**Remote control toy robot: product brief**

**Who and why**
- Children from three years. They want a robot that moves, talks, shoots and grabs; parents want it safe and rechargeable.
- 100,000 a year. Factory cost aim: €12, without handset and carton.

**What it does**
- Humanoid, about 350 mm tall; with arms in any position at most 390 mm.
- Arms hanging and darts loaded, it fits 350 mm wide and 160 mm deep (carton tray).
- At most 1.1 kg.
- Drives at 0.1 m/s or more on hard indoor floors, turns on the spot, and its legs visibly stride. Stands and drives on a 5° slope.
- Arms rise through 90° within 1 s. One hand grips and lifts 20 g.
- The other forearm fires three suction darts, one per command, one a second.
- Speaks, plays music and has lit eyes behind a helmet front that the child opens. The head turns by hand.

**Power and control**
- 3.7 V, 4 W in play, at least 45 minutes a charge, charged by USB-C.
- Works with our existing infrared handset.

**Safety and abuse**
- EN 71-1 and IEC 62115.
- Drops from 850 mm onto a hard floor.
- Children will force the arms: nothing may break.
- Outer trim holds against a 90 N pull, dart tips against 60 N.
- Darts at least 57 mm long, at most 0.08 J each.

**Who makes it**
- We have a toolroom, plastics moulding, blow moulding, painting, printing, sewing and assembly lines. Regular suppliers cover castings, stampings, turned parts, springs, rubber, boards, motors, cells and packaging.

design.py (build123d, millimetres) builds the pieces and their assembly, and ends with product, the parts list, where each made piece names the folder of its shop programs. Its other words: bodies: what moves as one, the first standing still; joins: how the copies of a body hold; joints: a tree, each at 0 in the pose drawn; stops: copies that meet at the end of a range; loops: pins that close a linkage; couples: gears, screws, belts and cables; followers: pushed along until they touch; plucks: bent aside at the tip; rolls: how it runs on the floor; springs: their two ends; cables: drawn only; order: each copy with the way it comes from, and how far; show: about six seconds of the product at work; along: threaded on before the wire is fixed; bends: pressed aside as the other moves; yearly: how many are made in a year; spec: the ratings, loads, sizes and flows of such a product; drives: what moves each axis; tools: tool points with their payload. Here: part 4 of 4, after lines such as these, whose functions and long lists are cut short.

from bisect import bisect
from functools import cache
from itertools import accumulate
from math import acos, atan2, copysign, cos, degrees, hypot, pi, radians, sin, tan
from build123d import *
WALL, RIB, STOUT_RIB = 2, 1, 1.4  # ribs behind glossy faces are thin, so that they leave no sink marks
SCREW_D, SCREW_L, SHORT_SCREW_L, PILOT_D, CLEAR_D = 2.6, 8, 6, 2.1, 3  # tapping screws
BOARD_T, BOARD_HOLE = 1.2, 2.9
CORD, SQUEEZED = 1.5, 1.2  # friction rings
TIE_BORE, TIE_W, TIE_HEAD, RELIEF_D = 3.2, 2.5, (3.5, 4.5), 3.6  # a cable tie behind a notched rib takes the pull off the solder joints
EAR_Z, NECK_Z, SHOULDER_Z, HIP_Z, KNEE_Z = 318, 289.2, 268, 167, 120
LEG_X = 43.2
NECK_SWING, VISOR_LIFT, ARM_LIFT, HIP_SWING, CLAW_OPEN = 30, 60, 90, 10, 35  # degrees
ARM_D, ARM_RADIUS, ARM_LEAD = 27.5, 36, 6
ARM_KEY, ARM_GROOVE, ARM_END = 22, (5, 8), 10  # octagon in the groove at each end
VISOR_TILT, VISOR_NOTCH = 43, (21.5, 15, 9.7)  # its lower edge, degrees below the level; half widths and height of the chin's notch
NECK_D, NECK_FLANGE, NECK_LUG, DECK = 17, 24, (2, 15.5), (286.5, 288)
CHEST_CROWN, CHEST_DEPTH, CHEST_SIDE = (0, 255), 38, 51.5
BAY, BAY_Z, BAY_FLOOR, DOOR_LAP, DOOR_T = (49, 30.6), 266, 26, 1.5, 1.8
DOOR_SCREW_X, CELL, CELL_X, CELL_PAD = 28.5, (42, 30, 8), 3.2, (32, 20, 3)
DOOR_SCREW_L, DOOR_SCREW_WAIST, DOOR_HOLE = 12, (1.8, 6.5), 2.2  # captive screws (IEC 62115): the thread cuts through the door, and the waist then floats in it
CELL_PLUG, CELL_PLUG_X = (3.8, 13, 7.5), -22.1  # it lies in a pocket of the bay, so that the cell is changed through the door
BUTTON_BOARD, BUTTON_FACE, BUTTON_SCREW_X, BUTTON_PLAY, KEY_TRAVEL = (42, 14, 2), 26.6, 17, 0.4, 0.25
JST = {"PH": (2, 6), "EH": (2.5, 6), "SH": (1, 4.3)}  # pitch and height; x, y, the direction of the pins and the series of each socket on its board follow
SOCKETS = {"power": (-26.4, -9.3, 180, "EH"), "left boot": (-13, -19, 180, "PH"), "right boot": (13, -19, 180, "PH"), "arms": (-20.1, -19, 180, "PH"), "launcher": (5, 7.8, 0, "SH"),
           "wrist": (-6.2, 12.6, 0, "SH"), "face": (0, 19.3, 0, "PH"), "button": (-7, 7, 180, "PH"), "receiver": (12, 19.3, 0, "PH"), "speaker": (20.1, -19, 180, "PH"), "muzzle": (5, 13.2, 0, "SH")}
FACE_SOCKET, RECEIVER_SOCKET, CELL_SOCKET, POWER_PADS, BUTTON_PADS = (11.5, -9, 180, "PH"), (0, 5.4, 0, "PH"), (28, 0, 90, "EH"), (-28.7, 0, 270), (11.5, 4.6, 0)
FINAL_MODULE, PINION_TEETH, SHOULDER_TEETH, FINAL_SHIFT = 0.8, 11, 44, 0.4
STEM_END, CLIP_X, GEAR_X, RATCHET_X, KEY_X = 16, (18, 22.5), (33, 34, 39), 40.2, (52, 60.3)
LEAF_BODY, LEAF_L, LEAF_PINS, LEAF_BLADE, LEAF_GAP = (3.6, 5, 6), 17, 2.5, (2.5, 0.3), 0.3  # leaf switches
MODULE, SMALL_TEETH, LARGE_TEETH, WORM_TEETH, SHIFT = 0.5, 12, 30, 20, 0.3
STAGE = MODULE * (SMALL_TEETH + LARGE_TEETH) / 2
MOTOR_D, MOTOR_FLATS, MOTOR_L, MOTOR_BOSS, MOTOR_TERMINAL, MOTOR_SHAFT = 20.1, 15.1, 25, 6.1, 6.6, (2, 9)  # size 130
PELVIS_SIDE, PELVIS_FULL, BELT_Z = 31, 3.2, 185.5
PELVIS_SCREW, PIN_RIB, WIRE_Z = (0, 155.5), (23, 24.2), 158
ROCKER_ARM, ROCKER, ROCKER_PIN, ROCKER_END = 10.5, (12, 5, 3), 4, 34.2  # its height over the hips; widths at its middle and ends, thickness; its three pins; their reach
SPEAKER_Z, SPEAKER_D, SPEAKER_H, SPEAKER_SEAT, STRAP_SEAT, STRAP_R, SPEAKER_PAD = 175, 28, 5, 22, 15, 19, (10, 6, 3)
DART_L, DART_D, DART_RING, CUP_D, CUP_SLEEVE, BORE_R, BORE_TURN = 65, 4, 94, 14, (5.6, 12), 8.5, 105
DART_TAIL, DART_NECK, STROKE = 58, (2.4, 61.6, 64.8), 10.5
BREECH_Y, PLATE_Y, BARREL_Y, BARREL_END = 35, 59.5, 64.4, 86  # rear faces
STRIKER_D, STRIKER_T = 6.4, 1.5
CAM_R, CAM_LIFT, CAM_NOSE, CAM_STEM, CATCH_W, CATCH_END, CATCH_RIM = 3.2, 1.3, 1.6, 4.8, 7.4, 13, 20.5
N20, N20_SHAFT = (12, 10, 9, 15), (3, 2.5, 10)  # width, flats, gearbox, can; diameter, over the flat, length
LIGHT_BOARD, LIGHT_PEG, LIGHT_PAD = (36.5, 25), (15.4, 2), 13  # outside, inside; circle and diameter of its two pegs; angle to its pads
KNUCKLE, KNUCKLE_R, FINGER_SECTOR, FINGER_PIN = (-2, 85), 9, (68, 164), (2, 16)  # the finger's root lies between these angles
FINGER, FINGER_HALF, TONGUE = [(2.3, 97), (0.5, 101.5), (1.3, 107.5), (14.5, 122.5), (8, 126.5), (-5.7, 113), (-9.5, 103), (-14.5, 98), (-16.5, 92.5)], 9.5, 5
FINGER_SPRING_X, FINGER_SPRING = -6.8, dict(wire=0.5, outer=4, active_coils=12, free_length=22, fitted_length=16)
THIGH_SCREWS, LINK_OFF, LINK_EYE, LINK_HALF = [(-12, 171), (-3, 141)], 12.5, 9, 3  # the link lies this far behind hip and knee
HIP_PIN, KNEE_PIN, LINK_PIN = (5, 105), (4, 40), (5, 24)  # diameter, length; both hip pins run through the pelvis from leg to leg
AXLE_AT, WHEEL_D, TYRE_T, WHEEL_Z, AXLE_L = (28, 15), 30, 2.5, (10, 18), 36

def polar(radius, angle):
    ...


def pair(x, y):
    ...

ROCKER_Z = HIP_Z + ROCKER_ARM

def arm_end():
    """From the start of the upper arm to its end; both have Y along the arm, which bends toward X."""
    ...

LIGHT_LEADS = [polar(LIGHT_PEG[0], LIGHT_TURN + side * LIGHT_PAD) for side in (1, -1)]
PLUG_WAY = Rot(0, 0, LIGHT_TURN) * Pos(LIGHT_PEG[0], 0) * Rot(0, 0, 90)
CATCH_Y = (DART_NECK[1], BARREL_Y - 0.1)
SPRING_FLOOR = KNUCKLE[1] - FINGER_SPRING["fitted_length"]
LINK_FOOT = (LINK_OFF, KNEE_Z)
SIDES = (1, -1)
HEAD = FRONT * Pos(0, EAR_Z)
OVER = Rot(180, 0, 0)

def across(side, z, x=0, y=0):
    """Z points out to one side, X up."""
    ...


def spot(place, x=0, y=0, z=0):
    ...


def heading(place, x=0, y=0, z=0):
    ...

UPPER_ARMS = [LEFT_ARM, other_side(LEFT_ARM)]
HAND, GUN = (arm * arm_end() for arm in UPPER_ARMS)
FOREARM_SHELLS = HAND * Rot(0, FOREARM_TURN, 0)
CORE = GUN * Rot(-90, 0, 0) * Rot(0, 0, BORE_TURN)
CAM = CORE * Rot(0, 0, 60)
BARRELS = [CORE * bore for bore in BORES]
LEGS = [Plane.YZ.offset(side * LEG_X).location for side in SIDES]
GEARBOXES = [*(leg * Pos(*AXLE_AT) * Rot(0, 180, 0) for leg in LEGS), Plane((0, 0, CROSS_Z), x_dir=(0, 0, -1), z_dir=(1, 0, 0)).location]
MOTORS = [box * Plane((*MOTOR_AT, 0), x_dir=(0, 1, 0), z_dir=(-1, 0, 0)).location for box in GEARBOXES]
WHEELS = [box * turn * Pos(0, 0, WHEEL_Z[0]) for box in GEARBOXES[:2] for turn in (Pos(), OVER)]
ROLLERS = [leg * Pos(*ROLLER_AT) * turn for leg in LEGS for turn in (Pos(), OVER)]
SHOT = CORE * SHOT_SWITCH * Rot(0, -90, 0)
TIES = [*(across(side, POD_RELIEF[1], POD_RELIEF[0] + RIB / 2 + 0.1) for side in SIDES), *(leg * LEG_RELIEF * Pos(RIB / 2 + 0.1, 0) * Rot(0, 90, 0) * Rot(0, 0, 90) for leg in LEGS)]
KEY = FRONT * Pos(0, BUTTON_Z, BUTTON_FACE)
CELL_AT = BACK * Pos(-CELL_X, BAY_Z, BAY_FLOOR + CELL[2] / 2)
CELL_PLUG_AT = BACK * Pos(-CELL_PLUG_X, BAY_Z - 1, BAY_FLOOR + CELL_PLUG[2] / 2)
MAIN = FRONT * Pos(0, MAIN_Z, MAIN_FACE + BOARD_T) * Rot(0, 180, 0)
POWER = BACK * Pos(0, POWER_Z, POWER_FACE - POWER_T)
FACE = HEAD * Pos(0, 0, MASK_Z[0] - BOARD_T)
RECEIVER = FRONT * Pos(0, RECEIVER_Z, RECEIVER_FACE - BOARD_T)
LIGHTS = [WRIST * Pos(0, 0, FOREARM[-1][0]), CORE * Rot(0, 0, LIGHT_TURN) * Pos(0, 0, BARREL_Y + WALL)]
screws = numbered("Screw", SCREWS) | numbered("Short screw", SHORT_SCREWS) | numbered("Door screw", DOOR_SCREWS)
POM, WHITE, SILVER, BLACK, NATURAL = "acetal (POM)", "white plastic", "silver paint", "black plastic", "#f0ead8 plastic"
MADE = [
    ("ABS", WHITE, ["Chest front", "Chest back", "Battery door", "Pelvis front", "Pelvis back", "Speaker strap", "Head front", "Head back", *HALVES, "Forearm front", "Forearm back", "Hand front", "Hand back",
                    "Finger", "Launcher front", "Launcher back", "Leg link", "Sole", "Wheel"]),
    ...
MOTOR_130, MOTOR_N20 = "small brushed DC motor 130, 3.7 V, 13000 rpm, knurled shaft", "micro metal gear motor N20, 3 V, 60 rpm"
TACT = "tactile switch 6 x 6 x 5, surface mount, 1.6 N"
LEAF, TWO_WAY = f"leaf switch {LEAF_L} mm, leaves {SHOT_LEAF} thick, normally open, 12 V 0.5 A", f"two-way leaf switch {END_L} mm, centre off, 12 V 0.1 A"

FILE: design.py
pieces = {name: {"folder": name.lower().replace(" ", "_"), "material": material, "finish": finish} for material, finish, names in MADE for name in names} | {
    "Screw": {"bought": "TAPPING 2.6x8"}, "Short screw": {"bought": "TAPPING 2.6x6"}, "Clip": {"bought": "DIN6799 8"},
    "Door screw": {"bought": "captive tapping screw 2.6 x 12, pan head, shank waisted to 1.8 x 6.5", "material": "steel", "finish": "zinc steel", "grams": 0.6,
                   "threads": [{"male": True, "d": SCREW_D, "pitch": -1.17, "from": [0, 0, -DOOR_SCREW_WAIST[1]], "to": [0, 0, -DOOR_SCREW_L]}]},
    "Small pin": {"bought": "ISO2338 2x16"}, "Knee pin": {"bought": "ISO2338 4x40"}, "Link pin": {"bought": "ISO2338 5x24"}, "Roller pin": {"bought": "ISO2338 3x60"},
    "Neck ring": {"bought": "ORING 17x1.5"}, "Ear ring": {"bought": "ORING 10x1.5"},
    "Motor capacitor": {"bought": "ceramic disc capacitor 100 nF 50 V, for motor suppression", "material": "ceramic", "finish": "#c98a3c paint", "grams": 0.15},
    "Motor": {"bought": MOTOR_130, "material": "steel", "finish": "zinc steel", "grams": 16.6}, "Motor shaft": {"bought": MOTOR_130, "material": "steel", "finish": "steel", "grams": 0.27},
    "Gear motor": {"bought": MOTOR_N20, "material": "steel", "finish": "zinc steel", "grams": 8.5}, "Gear motor shaft": {"bought": MOTOR_N20, "material": "steel", "finish": "steel", "grams": 1.5},
    "Speaker": {"bought": "mylar loudspeaker 28 mm, 8 ohm, 1 W", "material": "steel", "finish": "zinc steel", "grams": 5.5},
    "Cell": {"bought": "lithium pouch cell 803040, 3.7 V, 1 Ah, 3 A, 8 x 30 x 42, with protection board and thermistor", "material": "aluminium", "finish": "aluminium", "grams": 20},
    "Cell pad": {"bought": "self-adhesive EVA foam pad 32 x 20 x 3", "material": "foam", "finish": "black rubber", "grams": 0.2},
    "Speaker pad": {"bought": "self-adhesive EVA foam pad 10 x 6 x 3", "material": "foam", "finish": "black rubber", "grams": 0.02},
    "Cell plug": {"bought": "in-line plug and socket, 2.5 mm pitch, 2 pins, 3 A", "material": "PA6", "finish": WHITE, "grams": 0.3},
    "Cable tie": {"bought": "nylon cable tie 2.5 mm", "material": "PA6", "finish": WHITE, "grams": 0.08},
    "Key switch": {"bought": TACT, "material": "PA6", "finish": BLACK, "grams": 0.25}, "Key plunger": {"bought": TACT, "material": "PA6", "finish": BLACK, "grams": 0.03},
    "Leaf switch": {"bought": LEAF, "material": "PA6", "finish": BLACK, "grams": 0.25}, "Switch blade": {"bought": LEAF, "material": "phosphor bronze", "finish": "bronze", "grams": 0.04, "flexible": True},
    "End switch": {"bought": TWO_WAY, "material": "PA6", "finish": BLACK, "grams": 0.35},
    "End switch blade": {"bought": TWO_WAY, "material": "phosphor bronze", "finish": "bronze", "grams": 0.04, "flexible": True},
}

bodies = {
    "frame": ["Chest front-1"],
    "button": ["Power button-1", "Key plunger-1"],  # the button only rests on the plunger, and has its own play up to the chest
    "head": ["Head front-1", "Head back-1", "Eye mask-1", "Face board-1", "Neck ring-1", *screws["head"], *screws["face board"]],
    "visor": ["Visor-1", "Ear cap-1", "Ear cap-2", "Ear ring-1", "Ear ring-2"],
    "cross shaft": ["Cross shaft-1", "Output gear-3", "Shoulder pinion-1", "Shoulder pinion-2"],
    "left arm": ["Forearm front-1", "Forearm back-1", "Light board-1", "Wrist ring-1", "Hand front-1", "Hand back-1", "Small pin-7", "Finger spring-1", *screws["forearm"], *screws["hand"]],
    "finger": ["Finger-1"],
    "right arm": ["Launcher front-1", "Launcher back-1", "Muzzle ring-1", "Light board-2", "Barrel-1", "Catch plate-1", "Breech-1", "Gear motor-1", "Motor capacitor-4", "Leaf switch-1", "Switch blade-1",
                  *[f"{kind} spring-{n}" for kind in ("Catch", "Striker") for n in (1, 2, 3)], *screws["launcher"], *screws["breech"]],
    "firing cam": ["Firing cam-1", "Gear motor shaft-1"],
    "rocker": ["Rocker-1"],
}
joins = [["Window-1", "Pelvis front-1", "glue"], ["Window-2", "Pelvis front-1", "glue"], ["Ear cap-1", "Visor-1", "glue"], ["Ear cap-2", "Visor-1", "glue"], ["Cell pad-1", "Battery door-1", "glue"],
         ["Speaker pad-1", "Speaker strap-1", "glue"], ["Key switch-1", "Button board-1", "solder"], ["End switch-1", "Main board-1", "solder"], ["Leaf switch-1", "Breech-1", "glue"],
         ["Shoulder pinion-1", "Cross shaft-1", "press"], ["Shoulder pinion-2", "Cross shaft-1", "press"], ["Output gear-3", "Cross shaft-1", "press"],
         ["Rocker post-1", "Hip pin-1", "press"], ["Rocker post-1", "Hip pin-2", "press"], ["Motor capacitor-4", "Gear motor-1", "solder"]]


def hinge(name, on, moves, place, **more):
    """About the Z of a place."""
    return {"name": name, "type": "hinge", "on": on, "moves": moves, "at": spot(place), "axis": heading(place, z=1), **more}


def slide(name, on, moves, place, **more):
    return hinge(name, on, moves, place, **more) | {"type": "slide"}


def put(*names, towards=None, travel=60, **more):
    """A step of the order; towards: the side that the pieces come from."""
    return {"put": [*names], **({"from": towards, "travel": travel} if towards else {}), **more}


def group(name, *steps):
    return {"group": name, "steps": [*steps]}


TO_FRONT, TO_BACK, UP, DOWN = [0, -1, 0], [0, 1, 0], [0, 0, 1], [0, 0, -1]
ROCKER_RATIO = ROCKER_ARM / (PELVIS_SIDE + 0.5 + WALL / 2)
ROCKER_SWING = HIP_SWING * ROCKER_RATIO
joints = [
    slide("button", "frame", "button", KEY * OVER, range=[0, KEY_TRAVEL]),
    hinge("neck", "frame", "head", Pos(0, 0, DECK[1]), range=[-NECK_SWING, NECK_SWING], holds_by=["Neck ring-1", "Chest back-1"]),
    hinge("visor", "head", "visor", across(-1, EAR_Z), range=[0, VISOR_LIFT], holds_by=["Ear ring-1", "Head front-1"]),
    hinge("left shoulder", "frame", "left arm", across(-1, SHOULDER_Z, -CHEST_SIDE), range=[0, ARM_LIFT]),
    hinge("right shoulder", "frame", "right arm", across(-1, SHOULDER_Z, CHEST_SIDE), range=[0, ARM_LIFT]),
    hinge("cross shaft", "frame", "cross shaft", GEARBOXES[2]),
    hinge("claw", "left arm", "finger", HAND * Pos(*KNUCKLE), range=[0, CLAW_OPEN]),
    hinge("firing cam", "right arm", "firing cam", CAM * Pos(0, 0, CATCH_Y[0])),
    hinge("rocker", "frame", "rocker", Pos(0, 0, ROCKER_Z), range=[-ROCKER_SWING, ROCKER_SWING]),
]
couples = [{"follows": "cross shaft", "drive": "left shoulder", "ratio": SHOULDER_TEETH / PINION_TEETH, "between": ["Shoulder pinion-1", "Shoulder gear-1"]},
           {"follows": "right shoulder", "drive": "cross shaft", "ratio": PINION_TEETH / SHOULDER_TEETH, "between": ["Shoulder gear-2", "Shoulder pinion-2"]},
           {"follows": "rocker", "drive": "left hip", "ratio": -ROCKER_RATIO, "between": ["Rocker-1", "Left thigh inner-1"]},
           {"follows": "right hip", "drive": "rocker", "ratio": 1 / ROCKER_RATIO, "between": ["Right thigh inner-1", "Rocker-1"]}]
# The right hub has the same lug and stops as the left one.
stops = [{"joint": "left shoulder", "at": 0, "between": ["Shoulder hub-1", "Chest front-1"]}, {"joint": "left shoulder", "at": ARM_LIFT, "between": ["Shoulder hub-1", "Chest back-1"]}]
springs = [{"copy": "Finger spring-1", "from": ["left arm", spot(HAND, FINGER_SPRING_X, SPRING_FLOOR)], "to": ["finger", spot(HAND, FINGER_SPRING_X, KNUCKLE[1])]}]
loops, followers, order = [], [], []

for n, (name, carrier, output, box, motor) in enumerate(zip(("left", "right", "arm"), ("left boot", "right boot", "frame"), ("left wheels", "right wheels", "cross shaft"), GEARBOXES, MOTORS), 1):
    middle, wheel, rotor, lid, spindles = f"{name} middle gear", f"{name} worm wheel", f"{name} rotor", heading(box, z=-1), [f"Small pin-{2 * n - 1}", f"Small pin-{2 * n}"]
    bodies |= {middle: [f"Middle gear-{n}"], wheel: [f"Worm wheel-{n}"], rotor: [f"Worm-{n}", f"Motor shaft-{n}"]}
    bodies[carrier] = [*bodies.get(carrier, []), f"Gearbox case-{n}", f"Gearbox cover-{n}", f"Motor-{n}", f"Motor capacitor-{n}", *spindles, *screws[f"{name} gearbox"]]
    joins += [[f"Worm-{n}", f"Motor shaft-{n}", "press"], [f"Motor capacitor-{n}", f"Motor-{n}", "solder"]]
    joints += [hinge(middle, carrier, middle, box * Pos(STAGE, 0)), hinge(wheel, carrier, wheel, box * Pos(2 * STAGE, 0)), hinge(rotor, carrier, rotor, motor)]
    couples += [{"follows": middle, "drive": output, "ratio": -LARGE_TEETH / SMALL_TEETH, "between": [f"Middle gear-{n}", f"Output gear-{n}"]},
                {"follows": wheel, "drive": middle, "ratio": -LARGE_TEETH / SMALL_TEETH, "between": [f"Worm wheel-{n}", f"Middle gear-{n}"]},
                {"follows": rotor, "drive": wheel, "ratio": -WORM_TEETH, "between": [f"Worm-{n}", f"Worm wheel-{n}"]}]
    shaft, carried = (f"Axle-{n}", [(f"@wheel {2 * n - 1}", f"@wheel {2 * n}")]) if n < 3 else ("Cross shaft-1", [("Left shoulder bracket-1", "Right shoulder bracket-1"), ("Shoulder pinion-1", "Shoulder pinion-2")])
    order += [group(f"wheel {k}", put(f"Wheel-{k}"), put(f"Tyre-{k}", towards=heading(WHEELS[k - 1], z=1), travel=12)) for k in (2 * n - 1, 2 * n) if n < 3]
    order += [group(f"{name} motor", put(f"Motor-{n}", f"Motor shaft-{n}"), put(f"Worm-{n}", towards=heading(motor, z=1), travel=15)),
              group(f"{name} output", put(shaft), put(f"Output gear-{n}", towards=lid)),
              group(f"{name} gearbox", put(f"Gearbox case-{n}"), put(*spindles, towards=lid), put(f"Middle gear-{n}", towards=lid), put(f"Worm wheel-{n}", towards=lid), put(f"@{name} output", towards=lid),
                    put(f"@{name} motor", towards=lid), put(f"Gearbox cover-{n}", towards=lid), put(*screws[f"{name} gearbox"], towards=lid),
                    put(f"Motor capacitor-{n}", towards=heading(motor, z=-1), travel=15), *(put(piece, towards=way) for both in carried for piece, way in zip(both, (heading(box, z=1), lid))))]

for n, (side, name, leg) in enumerate(zip(SIDES, ("left", "right"), LEGS), 1):
    title, (a, b), out, inward = name.title(), (2 * n - 1, 2 * n), [side, 0, 0], [-side, 0, 0]
    thigh, boot, link, wheels = f"{name} thigh", f"{name} boot", f"{name} link", f"{name} wheels"
    near, far = (a, b) if side > 0 else (b, a)  # the outer roller, and the inner
    bodies[boot] += [f"{title} boot outer-1", f"{title} boot inner-1", f"Shin cap-{a}", f"Shin cap-{b}", f"Sole-{n}", f"Roller pin-{n}", f"Link pin-{n}", f"Cable tie-{n + 2}", *screws[boot]]
    bodies |= {thigh: [f"{title} thigh outer-1", f"{title} thigh inner-1", f"Knee cap-{a}", f"Knee cap-{b}", f"Knee pin-{n}", *screws[thigh]], link: [f"Leg link-{n}"],
               wheels: [f"Axle-{n}", f"Output gear-{n}", f"Wheel-{a}", f"Wheel-{b}", f"Tyre-{a}", f"Tyre-{b}"], f"roller {a}": [f"Roller-{a}"], f"roller {b}": [f"Roller-{b}"]}
    joins += [[f"Output gear-{n}", f"Axle-{n}", "press"], [f"Pegged arm half-{n}", f"Holed arm half-{n}", "press"]]
    for k, half in ((a, "outer"), (b, "inner")):
        joins += [[f"Wheel-{k}", f"Axle-{n}", "press"], [f"Tyre-{k}", f"Wheel-{k}", "press"], [f"Knee cap-{k}", f"{title} thigh {half}-1", "glue"], [f"Shin cap-{k}", f"{title} boot {half}-1", "glue"]]
    swing = [-HIP_SWING, HIP_SWING]  # the hips run free: the boots set them, and the boots' worms hold them
    joints += [hinge(f"{name} hip", "frame", thigh, leg * Pos(0, HIP_Z), range=swing, holds_by="load"), hinge(f"{name} knee", thigh, boot, leg * Pos(0, KNEE_Z), range=swing),
               hinge(link, "frame", link, leg * Pos(LINK_OFF, HIP_Z), range=swing), hinge(wheels, boot, wheels, GEARBOXES[n - 1]),
               *(hinge(f"roller {k}", boot, f"roller {k}", ROLLERS[k - 1] * Pos(0, 0, WHEEL_Z[0])) for k in (a, b))]
    loops.append({"between": [link, boot], "at": spot(leg, *LINK_FOOT), "axis": [1, 0, 0]})
    stops += [{"joint": f"{name} hip", "at": end, "between": [f"{title} thigh inner-1", "Hip pin-2"]} for end in swing]
    order += [group(boot, put(f"{title} boot outer-1"), put(f"@{name} gearbox", towards=inward), put(f"Roller pin-{n}", f"Link pin-{n}", towards=inward), put(f"Roller-{near}", f"Leg link-{n}", towards=inward),
                    put(f"Roller-{far}", f"Cable tie-{n + 2}", towards=inward), put(f"Sole-{n}", path=[[-1.7 * side, 0, 0], [0, 0, -20]]), put(f"{title} boot inner-1", towards=inward), put(*screws[boot], towards=inward),
                    put(f"Shin cap-{a}", towards=out), put(f"Shin cap-{b}", towards=inward)),
              group(f"{name} leg", put(f"@{boot}"), put(f"{title} thigh inner-1", towards=inward), put(f"Knee pin-{n}", towards=out), put(f"{title} thigh outer-1", towards=out),
                    put(*screws[thigh], towards=inward), put(f"Knee cap-{a}", towards=out), put(f"Knee cap-{b}", towards=inward)),
              group(f"{name} hub", put(f"Shoulder hub-{n}"), put(f"Shoulder gear-{n}", towards=inward), put(f"Clutch spring-{n}", towards=inward), put(f"Clip-{n}", towards=DOWN, travel=20)),
              group(f"{name} upper arm", put(f"Holed arm half-{n}"), put(f"Pegged arm half-{n}", towards=heading(UPPER_ARMS[n - 1], z=1)))]
    joins += [[f"Clip-{k}", f"Shoulder hub-{n}", "snap"] for k in (n, n + 2)]
    bodies[f"{name} arm"] += [f"Shoulder hub-{n}", f"Shoulder gear-{n}", f"Clutch spring-{n}", f"Clip-{n}", f"Clip-{n + 2}", f"{title} pod front-1", f"{title} pod back-1", f"Pegged arm half-{n}", f"Holed arm half-{n}",
                              f"Cable tie-{n}", *screws[f"{name} pod"]]

FIRED_AT = (300, 60, 180)  # the cam's angle when it lifts each catch
for n, bore in enumerate(BARRELS, 1):
    catch, striker, dart = f"catch {n}", f"striker {n}", f"dart {n}"
    bodies |= {catch: [f"Catch-{n}"], striker: [f"Striker-{n}"], dart: [f"Dart shaft-{n}", f"Dart cup-{n}"]}
    joins.append([f"Dart cup-{n}", f"Dart shaft-{n}", "overmould"])
    joints += [slide(catch, "right arm", catch, bore * Pos(BORE_R, 0, sum(CATCH_Y) / 2) * Rot(0, 90, 0), range=[0, CAM_LIFT]),
               slide(striker, "right arm", striker, bore * Pos(BORE_R, 0, PLATE_Y - STROKE), range=[0, STROKE]),
               slide(dart, "right arm", dart, bore * Pos(BORE_R, 0, BARREL_END), range=[0, BARREL_END - DART_TAIL + 10], comes_out=True, after={"firing cam": FIRED_AT[n - 1]},
                     holds_by=[f"Catch-{n}", f"Dart shaft-{n}"])]
    followers += [{"joint": catch, "between": [f"Catch-{n}", "Firing cam-1"], "toward": -1}, {"joint": striker, "between": [f"Striker-{n}", f"Dart shaft-{n}"], "toward": 1}]
    springs += [{"copy": f"Catch spring-{n}", "from": ["right arm", spot(bore, CATCH_RIM, 0, sum(CATCH_Y) / 2)], "to": [catch, spot(bore, CATCH_END, 0, sum(CATCH_Y) / 2)]},
                {"copy": f"Striker spring-{n}", "from": ["right arm", spot(bore, BORE_R, 0, BREECH_Y + WALL)], "to": [striker, spot(bore, BORE_R, 0, PLATE_Y - STROKE - STRIKER_T)]}]
    order.append(group(dart, put(f"Dart shaft-{n}"), put(f"Dart cup-{n}", towards=heading(CORE, z=1), travel=20)))

# Cable ties are closed round their leads before they are laid in; each belongs to the link whose rib it bears on
REAR, MUZZLE, three = heading(CORE, z=-1), heading(CORE, z=1), lambda name: [f"{name}-{n}" for n in (1, 2, 3)]
order += [
    group("breech", put("Breech-1"), put("Leaf switch-1", "Switch blade-1", towards=REAR)),
    group("core", put("Barrel-1"), put("Firing cam-1", towards=REAR), put(*three("Catch"), towards=REAR), put(*three("Catch spring"), towards=REAR), put("Catch plate-1", towards=REAR),
          put(*three("Striker"), towards=REAR), put(*three("Striker spring"), towards=REAR), put("@breech", towards=REAR), put(*screws["breech"], towards=REAR),
          put("Gear motor-1", "Gear motor shaft-1", towards=REAR), put("Motor capacitor-4", towards=REAR), put("Light board-2", towards=MUZZLE), put("Muzzle ring-1", towards=MUZZLE)),
    group("launcher", put("Launcher front-1"), put("@core", "@right upper arm", towards=heading(GUN, z=1)), put("Launcher back-1", towards=heading(GUN, z=1)), put(*screws["launcher"], towards=heading(GUN, z=1))),
    group("hand", put("Hand front-1"), put("Small pin-7", towards=heading(HAND, z=-1)), put("Finger-1", towards=heading(HAND, z=-1)), put("Finger spring-1", towards=heading(HAND, z=-1)),
          put("Hand back-1", towards=heading(HAND, z=-1)), put(*screws["hand"], towards=heading(HAND, z=-1)), put("Wrist ring-1", towards=heading(HAND, y=-1)), put("Light board-1", towards=heading(HAND, y=-1))),
    group("forearm", put("Forearm front-1"), put("@hand", "@left upper arm", towards=heading(FOREARM_SHELLS, z=-1)), put("Forearm back-1", towards=heading(FOREARM_SHELLS, z=-1)),
          put(*screws["forearm"], towards=heading(FOREARM_SHELLS, z=-1))),
    group("arm drive", put("@arm gearbox"), put("@left hub", towards=[1, 0, 0]), put("@right hub", towards=[-1, 0, 0]), put("Clip-3", "Clip-4", towards=UP, travel=20)),
    group("legs", put("Rocker post-1"), put("Hip pin-1", "Hip pin-2", towards=[1, 0, 0], travel=HIP_PIN[1]), put("Rocker-1", towards=UP), put("@left leg", towards=[1, 0, 0]), put("@right leg", towards=[-1, 0, 0])),
    *(group(f"ear {n}", put(f"Ear cap-{n}"), put(f"Ear ring-{n}", towards=[-side, 0, 0], travel=12)) for n, side in enumerate(SIDES, 1)),
    group("head", put("Head front-1"), put("Eye mask-1", towards=TO_BACK), put("Face board-1", towards=TO_BACK), put(*screws["face board"], towards=TO_BACK),
          put("@ear 1", "@ear 2", towards=TO_BACK), put("Head back-1", towards=TO_BACK), put(*screws["head"], towards=TO_BACK),
          # Until they are glued to the visor, the caps stand out by what their rings are squeezed.
          put("Visor-1", towards=heading(HEAD * Rot(VISOR_TILT - 90, 0, 0), z=1), aside={f"Ear cap-{n}": [side * (CORD - SQUEEZED), 0, 0] for n, side in enumerate(SIDES, 1)}),
          put("Neck ring-1", towards=DOWN, travel=12)),
    group("button board", put("Button board-1"), put("Key switch-1", "Key plunger-1", towards=TO_FRONT)),
    group("main board", put("Main board-1"), put("End switch-1", "End switch blade-1", towards=TO_BACK)),
    group("door", put("Battery door-1"), put("Cell pad-1", towards=TO_FRONT)),
    group("chest back", put("Chest back-1"), put("Power board-1", towards=TO_FRONT), put(*screws["power board"], towards=TO_FRONT), put("Cell-1", towards=TO_BACK), put("Cell plug-1", towards=TO_BACK),
          put("@door", towards=TO_BACK), put(*screws["door"], towards=TO_BACK)),
    group("pelvis front", put("Pelvis front-1"), put("Window-1", "Window-2", towards=TO_BACK), put("Receiver board-1", towards=TO_BACK), put(*screws["receiver board"], towards=TO_BACK)),
    group("strap", put("Speaker strap-1"), put("Speaker pad-1", towards=TO_BACK)),
    group("pelvis back", put("Pelvis back-1"), put("Speaker-1", towards=TO_FRONT), put("@strap", towards=TO_FRONT), put(*screws["strap"], towards=TO_FRONT), put("Waist half-2", towards=TO_FRONT)),
    # The front shells lie face down in a nest. Each harness is plugged as its limb goes in; the chest's back goes on last.
    put("Chest front-1"), put("Power button-1", towards=TO_BACK), put("@button board", towards=TO_BACK), put(*screws["button board"], towards=TO_BACK), put("@main board", towards=TO_BACK),
    put(*screws["main board"], towards=TO_BACK), put("Waist half-1", towards=TO_BACK), put("@arm drive", towards=TO_BACK), put(*screws["brackets"], towards=TO_BACK),
    *(step for n, name, limb in ((1, "left", "forearm"), (2, "right", "launcher")) for step in (
        put(f"{name.title()} pod front-1", towards=TO_FRONT), put(f"@{limb}", f"Cable tie-{n}", towards=TO_BACK, travel=150), put(f"{name.title()} pod back-1", towards=TO_BACK), put(*screws[f"{name} pod"], towards=TO_BACK))),
    put("@head", towards=TO_BACK, travel=100), put("@pelvis front", towards=TO_FRONT), put("@legs", towards=TO_BACK, travel=150), put("@pelvis back", towards=TO_BACK), put(*screws["pelvis"], towards=TO_BACK),
    put("@chest back", towards=TO_BACK), put(*screws["chest"], towards=TO_BACK),
    *(put(f"@dart {n}", towards=MUZZLE, aside={f"Catch-{n}": heading(bore, CAM_LIFT)}) for n, bore in enumerate(BARRELS, 1)),
]


def cable(d, colour, *route):
    """Through (body, point) or (body, point, direction); where none is given, it runs on smoothly."""
    points = [Vector(stop[1]) for stop in route]
    steps = [(b - a).normalized() for a, b in zip(points, points[1:])]
    ways = [Vector(stop[2]) if stop[2:] else before + after for stop, before, after in zip(route, [steps[0], *steps], [*steps, steps[-1]])]
    return {"d": d, "finish": f"{colour} plastic", "through": [[stop[0], [round(v, 2) for v in p], [round(v, 3) for v in w.normalized()]] for stop, p, w in zip(route, points, ways)]}


def leads(d, apart, *route, colours=("red", "black")):
    """Wires side by side; a dict of points gives each its own."""
    own = lambda point, k: point[k] if isinstance(point, dict) else Vector(point) + Vector(apart) * (k - (len(colours) - 1) / 2)
    return [cable(d, colour, *[(body, own(point, k), *rest) for body, point, *rest in route]) for k, colour in enumerate(colours)]


def ends(place, points):
    return dict(enumerate(spot(place, *point) for point in points))


def pins(board, row, z, count, pitch):
    x, y, turn = row
    return ends(board * Pos(x, y, z) * Rot(0, 0, turn), [((k - (count - 1) / 2) * pitch,) for k in range(count)])


def mouth(board, socket, count=2, under=False):
    pitch, high = JST[socket[3]]
    return pins(board, socket[:3], -high if under else BOARD_T + high, count, pitch)


def plug(name, count=2, first=0):
    points = mouth(MAIN, SOCKETS[name], count)
    return "frame", {k - first: point for k, point in points.items()}, TO_BACK


def cell_plug(end):
    return "frame", ends(CELL_PLUG_AT, [(0, end * CELL_PLUG[1] / 2, way * JST["EH"][0] / 2) for way in (1, -1)]), DOWN


def terminals(motor):
    return ends(motor, [(way * MOTOR_TERMINAL, 0, -MOTOR_L - 3) for way in (1, -1)])


def through_arm(n, up=0):
    """The way through a hub, pod and upper arm."""
    side, arm, body = SIDES[n], UPPER_ARMS[n], ("left arm", "right arm")[n]
    hub = [(owner, (side * x, 0, SHOULDER_Z + up), (side, 0, 0)) for owner, x in (("frame", STEM_END - 4.5), (body, RATCHET_X), (body, KEY_X[1]))]
    lift = lambda point: Vector(point) + Vector(0, 0, up)
    tie = [(body, lift(spot(TIES[n], z=z)), (side, 0, 0)) for z in (-RIB, TIE_W)]
    return [*hub, *tie, *((body, lift(spot(place, 0, y)), heading(place, y=1)) for place, y in ((arm, -ARM_END), (arm, ARM_LEAD), (arm * arm_end(), -ARM_LEAD)))]


def to_boot(n):
    side, name = SIDES[n], ("left", "right")[n]
    x, thigh, boot = side * LEG_X, f"{name} thigh", f"{name} boot"
    return leads(1.1, (0, 1.3, 0), plug(f"{name} boot"), ("frame", (side * 14, -5, 228)), ("frame", (side * 14, -5, 205)), ("frame", (side * 13, -9.5, 186)), ("frame", (side * 13, -9, 170)), ("frame", (side * 21, -1.5, WIRE_Z)),
                 ("frame", (side * 29, 0, WIRE_Z), (side, 0, 0)), (thigh, (side * 36, -0.5, WIRE_Z - 1)), (thigh, (x, -8, 150)), (thigh, (x, -10.5, 140)), (boot, (x, -6.3, KNEE_Z + 6), DOWN),
                 (boot, (x, -6.3, KNEE_Z - 6), DOWN), *((boot, spot(TIES[n + 2], z=z), DOWN) for z in (-RIB, TIE_W)), (boot, (x, -14, 68)), (boot, (x, -39, 38)), (boot, terminals(MOTORS[n]), TO_BACK))


def in_core(*points):
    return [("right arm", spot(CORE, *p)) for p in points]


ALONG_X, ALONG_Y, ALONG_Z = (1.3, 0, 0), (0, 1.1, 0), (0, 0, -2)
# Supply: one lithium cell, 3.7 V, 3 A at most, through 3 A plugs, 22 AWG leads, a 3 A resettable fuse and a logic-level FET that the slide switch works; USB-C, 5 V, charges it with 250 mA. There is no stop button.
# Rails: VBAT 3.7 V, 3 A, for the bridges, the amplifier and the lights; +3V0, 250 mA, from a regulator on the main board, for controller, speech memory, eyes and infrared receiver.
# Left and right boot motors: bridge B of U2 and bridge A of U3 (HR8833, 1.5 A, 2 A peak), by the two leads in each leg.
# Arm motor: bridge A of U2, by two leads in the waist. Firing motor: bridge B of U3, by two leads in the right arm. Each motor has 100 nF across its terminals.
# A 130 motor at rest would draw 1.7 A. Sense resistors make the bridges chop at 0.74 A for each boot, 1 A for the arms and 0.5 A for the firing motor, which runs only while the arms stand.
# With lights and sound that is 2.85 A at most; over the supply's 0.26 ohm, VBAT stays above 2.75 V down to 3.5 V in the cell, where U1, which measures its own supply, asks for a charge.
# U1 reads the three sense resistors of boots and arms, and switches off a motor that stays at its limit for 0.5 s. The tyres spin before the limit is reached.
# The arm motor can slip one clutch but not both: run on past the end switch, it brings both arms to their stops, and so into step, before it is switched off.
# End switch, for arms down and arms up: on the main board. Shot switch: two leads in the right arm, filtered. Power button: two leads. Each goes to an input of U1.
# Ring lights: Q1, by two leads in each arm. Eyes: five cores through the neck. Infrared receiver: three cores. Loudspeaker: U4, two leads.
# The cell's protection board reads its thermistor. Each harness comes ready-made, and its keyed plug passes every hole on its way; the plugs on the boards aren't drawn
# The supply's leads lie in a loop behind the left bracket, and the button's in one before the main board, so that each is plugged with the chest's back or the board held clear.
cables = [
    *leads(1.3, ALONG_Z, ("frame", ends(CELL_AT, [(CELL[0] / 2, 10.5, z) for z in (0.2, -2.3)]), (-1, 0, 0)), cell_plug(1)),

    *leads(1.3, (0, 0, 1.6), cell_plug(-1), ("frame", (CELL_PLUG_X, BAY_FLOOR - 2, BAY_Z - 12), TO_FRONT), ("frame", (-25, 15, 247)), ("frame", mouth(POWER, CELL_SOCKET, under=True), TO_BACK)),
    *leads(1.3, (2, 0, 0), ("frame", pins(POWER, POWER_PADS, 0, 2, 4.6), TO_FRONT), ("frame", (26, 21.5, 247), (-0.4, 0, 1)), ("frame", (15, 21.5, 272), UP), ("frame", (15, 16, 277.5), TO_FRONT),
           ("frame", (15, 10.5, 272), DOWN), ("frame", (22.5, 10.5, 249), (0.4, 0, -1)), ("frame", (26.5, 1, 241), TO_FRONT), (*plug("power")[:2], TO_FRONT)),
    *leads(0.8, (0, -1, 0), ("frame", pins(KEY, BUTTON_PADS, 0, 2, 3.6), TO_FRONT), ("frame", {0: (12.5, -30.5, 255), 1: (14, -30.5, 255)}, (0.2, 0, 1)), ("frame", (15, -28, 266), UP),
           ("frame", (7, -27, 275), (-1, 0, 0)), ("frame", (-4, -27.5, 275), (-1, 0, 0)), ("frame", (-10, -29, 269), DOWN), ("frame", (-4, -30.5, 263), (1, 0, 0)), ("frame", (2, -30.5, 263), (1, 0, 0)),
           ("frame", mouth(MAIN, SOCKETS["button"], under=True), TO_BACK)),
    *leads(0.8, (-1, 0, 0), plug("face", 5), ("frame", (0, 0, DECK[0]), UP), ("head", (1, 0.5, DECK[1] + 7)), ("head", (7, 0, EAR_Z - 14)), ("head", mouth(FACE, FACE_SOCKET, 5, under=True), TO_FRONT),
           colours=("red", "yellow", "green", "blue", "black")),
    *leads(0.8, (-1, 0, 0), plug("receiver", 3), ("frame", (-13.5, -8, 268), DOWN), ("frame", (-13.5, -7.5, 252)), ("frame", (-13.2, 0, 233)), ("frame", (-13.2, 1, 222)), ("frame", (-13.5, 1, 196)), ("frame", (-8, 0, 186)),
           ("frame", mouth(RECEIVER, RECEIVER_SOCKET, 3, under=True), TO_FRONT), colours=("red", "yellow", "black")),
    *leads(0.9, ALONG_X, plug("speaker"), ("frame", (-17, -7.5, 233)), ("frame", (-14, -9, 222)), ("frame", (-13.5, -12, 208)), ("frame", (-13, 5, 190)), ("frame", (-7, 9, 185)),
           ("frame", ends(Pos(0, SPEAKER_SEAT - 3.7, SPEAKER_Z + 8.9), pair(1.4, 0)), TO_BACK)),
    *leads(1.1, ALONG_X, plug("arms"), ("frame", (17, -7.5, 233)), ("frame", (14, -9, 222)), ("frame", (13.5, -11, 210)), ("frame", {0: (12.5, 10, 192), 1: (12.5, 0, 192)}), ("frame", {0: (7, 14, 183), 1: (7, 1, 183)}),
           ("frame", terminals(MOTORS[2]), UP)),
    *to_boot(0), *to_boot(1),
    *leads(0.8, (0, 0, 1), plug("wrist"), *through_arm(0), *(("left arm", spot(FOREARM_SHELLS, x, y)) for x, y in ((2, 12), (6, 28), (14, 48))),
           ("left arm", ends(LIGHTS[0], [polar(LIGHT_PEG[0], side * LIGHT_PAD) for side in (1, -1)]), heading(HAND, y=1))),
    *leads(0.8, ALONG_Y, plug("launcher", 4), *through_arm(1), ("right arm", ends(CORE * Pos(0, 0, BREECH_Y - N20[2] - N20[3] - 3), pair(4, 0)), MUZZLE)),
    *leads(0.8, ALONG_Y, plug("launcher", 4, 2), *through_arm(1, 1), *in_core((0, -7, 8), (-2, -13, 22), (-15, -9, 38), (-22, -3, 48)),
           ("right arm", ends(SHOT, [(0, side * LEAF_PINS / 2, -2.8) for side in (1, -1)]), MUZZLE)),
    *leads(0.8, ALONG_Y, plug("muzzle"), *through_arm(1, -1), *in_core((5, 4.5, 5), (7, 8.5, 16), (6, 11, 28), (7, 12.5, 44)), ("right arm", ends(CORE * PLUG_WAY * Pos(0, 0, PLATE_Y), pair(-0.9, 0)), MUZZLE),
           ("right arm", ends(CORE * Pos(0, 0, BARREL_Y + WALL), LIGHT_LEADS), MUZZLE)),
]

product = {
    "name": "Remote-controlled toy robot",
    "yearly": 100000,
    "pieces": pieces, "bodies": bodies, "joins": joins, "joints": joints, "stops": stops, "loops": loops, "couples": couples, "followers": followers, "springs": springs,
    "bends": [["End switch blade-1", "Shoulder hub-1"]], "plucks": [["Switch blade-1", "Firing cam-1"]],
    "rolls": {"along": TO_FRONT, "wheels": [["left wheels", "Tyre-1", "Tyre-2"], ["right wheels", "Tyre-3", "Tyre-4"], *[[f"roller {n}", f"Roller-{n}"] for n in (1, 2, 3, 4)]]},
    "drives": [{"joint": "left wheels", "by": ["Motor-1", "Motor shaft-1"], "rated": 0.04, "peak": 0.047, "speed": 500},  # the peaks of boots and arms are at the bridges' current limits
               {"joint": "right wheels", "by": ["Motor-2", "Motor shaft-2"], "rated": 0.04, "peak": 0.047, "speed": 500},
               {"joint": "left shoulder", "by": ["Motor-3", "Motor shaft-3"], "rated": 0.15, "peak": 0.25, "speed": 125},  # both arms
               {"joint": "firing cam", "by": ["Gear motor-1", "Gear motor shaft-1"], "rated": 0.045, "peak": 0.17, "speed": 300}],
    "tools": [{"on": "Finger-1", "at": spot(HAND, *FINGER[2]), "payload_kg": 0.02}],
    "cables": cables,
    "order": order,
    # The boots, driven in turn, swing the legs against each other through the rocker. Neck, visor and claw have no motor: a hand moves them.
    "show": [{"move": {"roll": 120, "left hip": HIP_SWING}, "seconds": 1}, {"move": {"roll": 240, "left hip": -HIP_SWING, "neck": -25}, "seconds": 1},
             {"move": {"roll": 300, "left hip": 0, "left shoulder": 70, "neck": 0}, "seconds": 1.2}, {"light": True, "move": {"firing cam": FIRED_AT[1]}, "seconds": 0.4},
             {"move": {"dart 2": 38}, "seconds": 0.3}, {"move": {"firing cam": FIRED_AT[2], "claw": CLAW_OPEN}, "seconds": 0.5}, {"move": {"dart 3": 38}, "seconds": 0.3},
             {"move": {"left shoulder": 0, "claw": 0, "visor": VISOR_LIFT}, "seconds": 1.3}],
    "spec": {"grams": 950, "size": [None, None, 350], "volts": 3.7, "watts": 4},
}
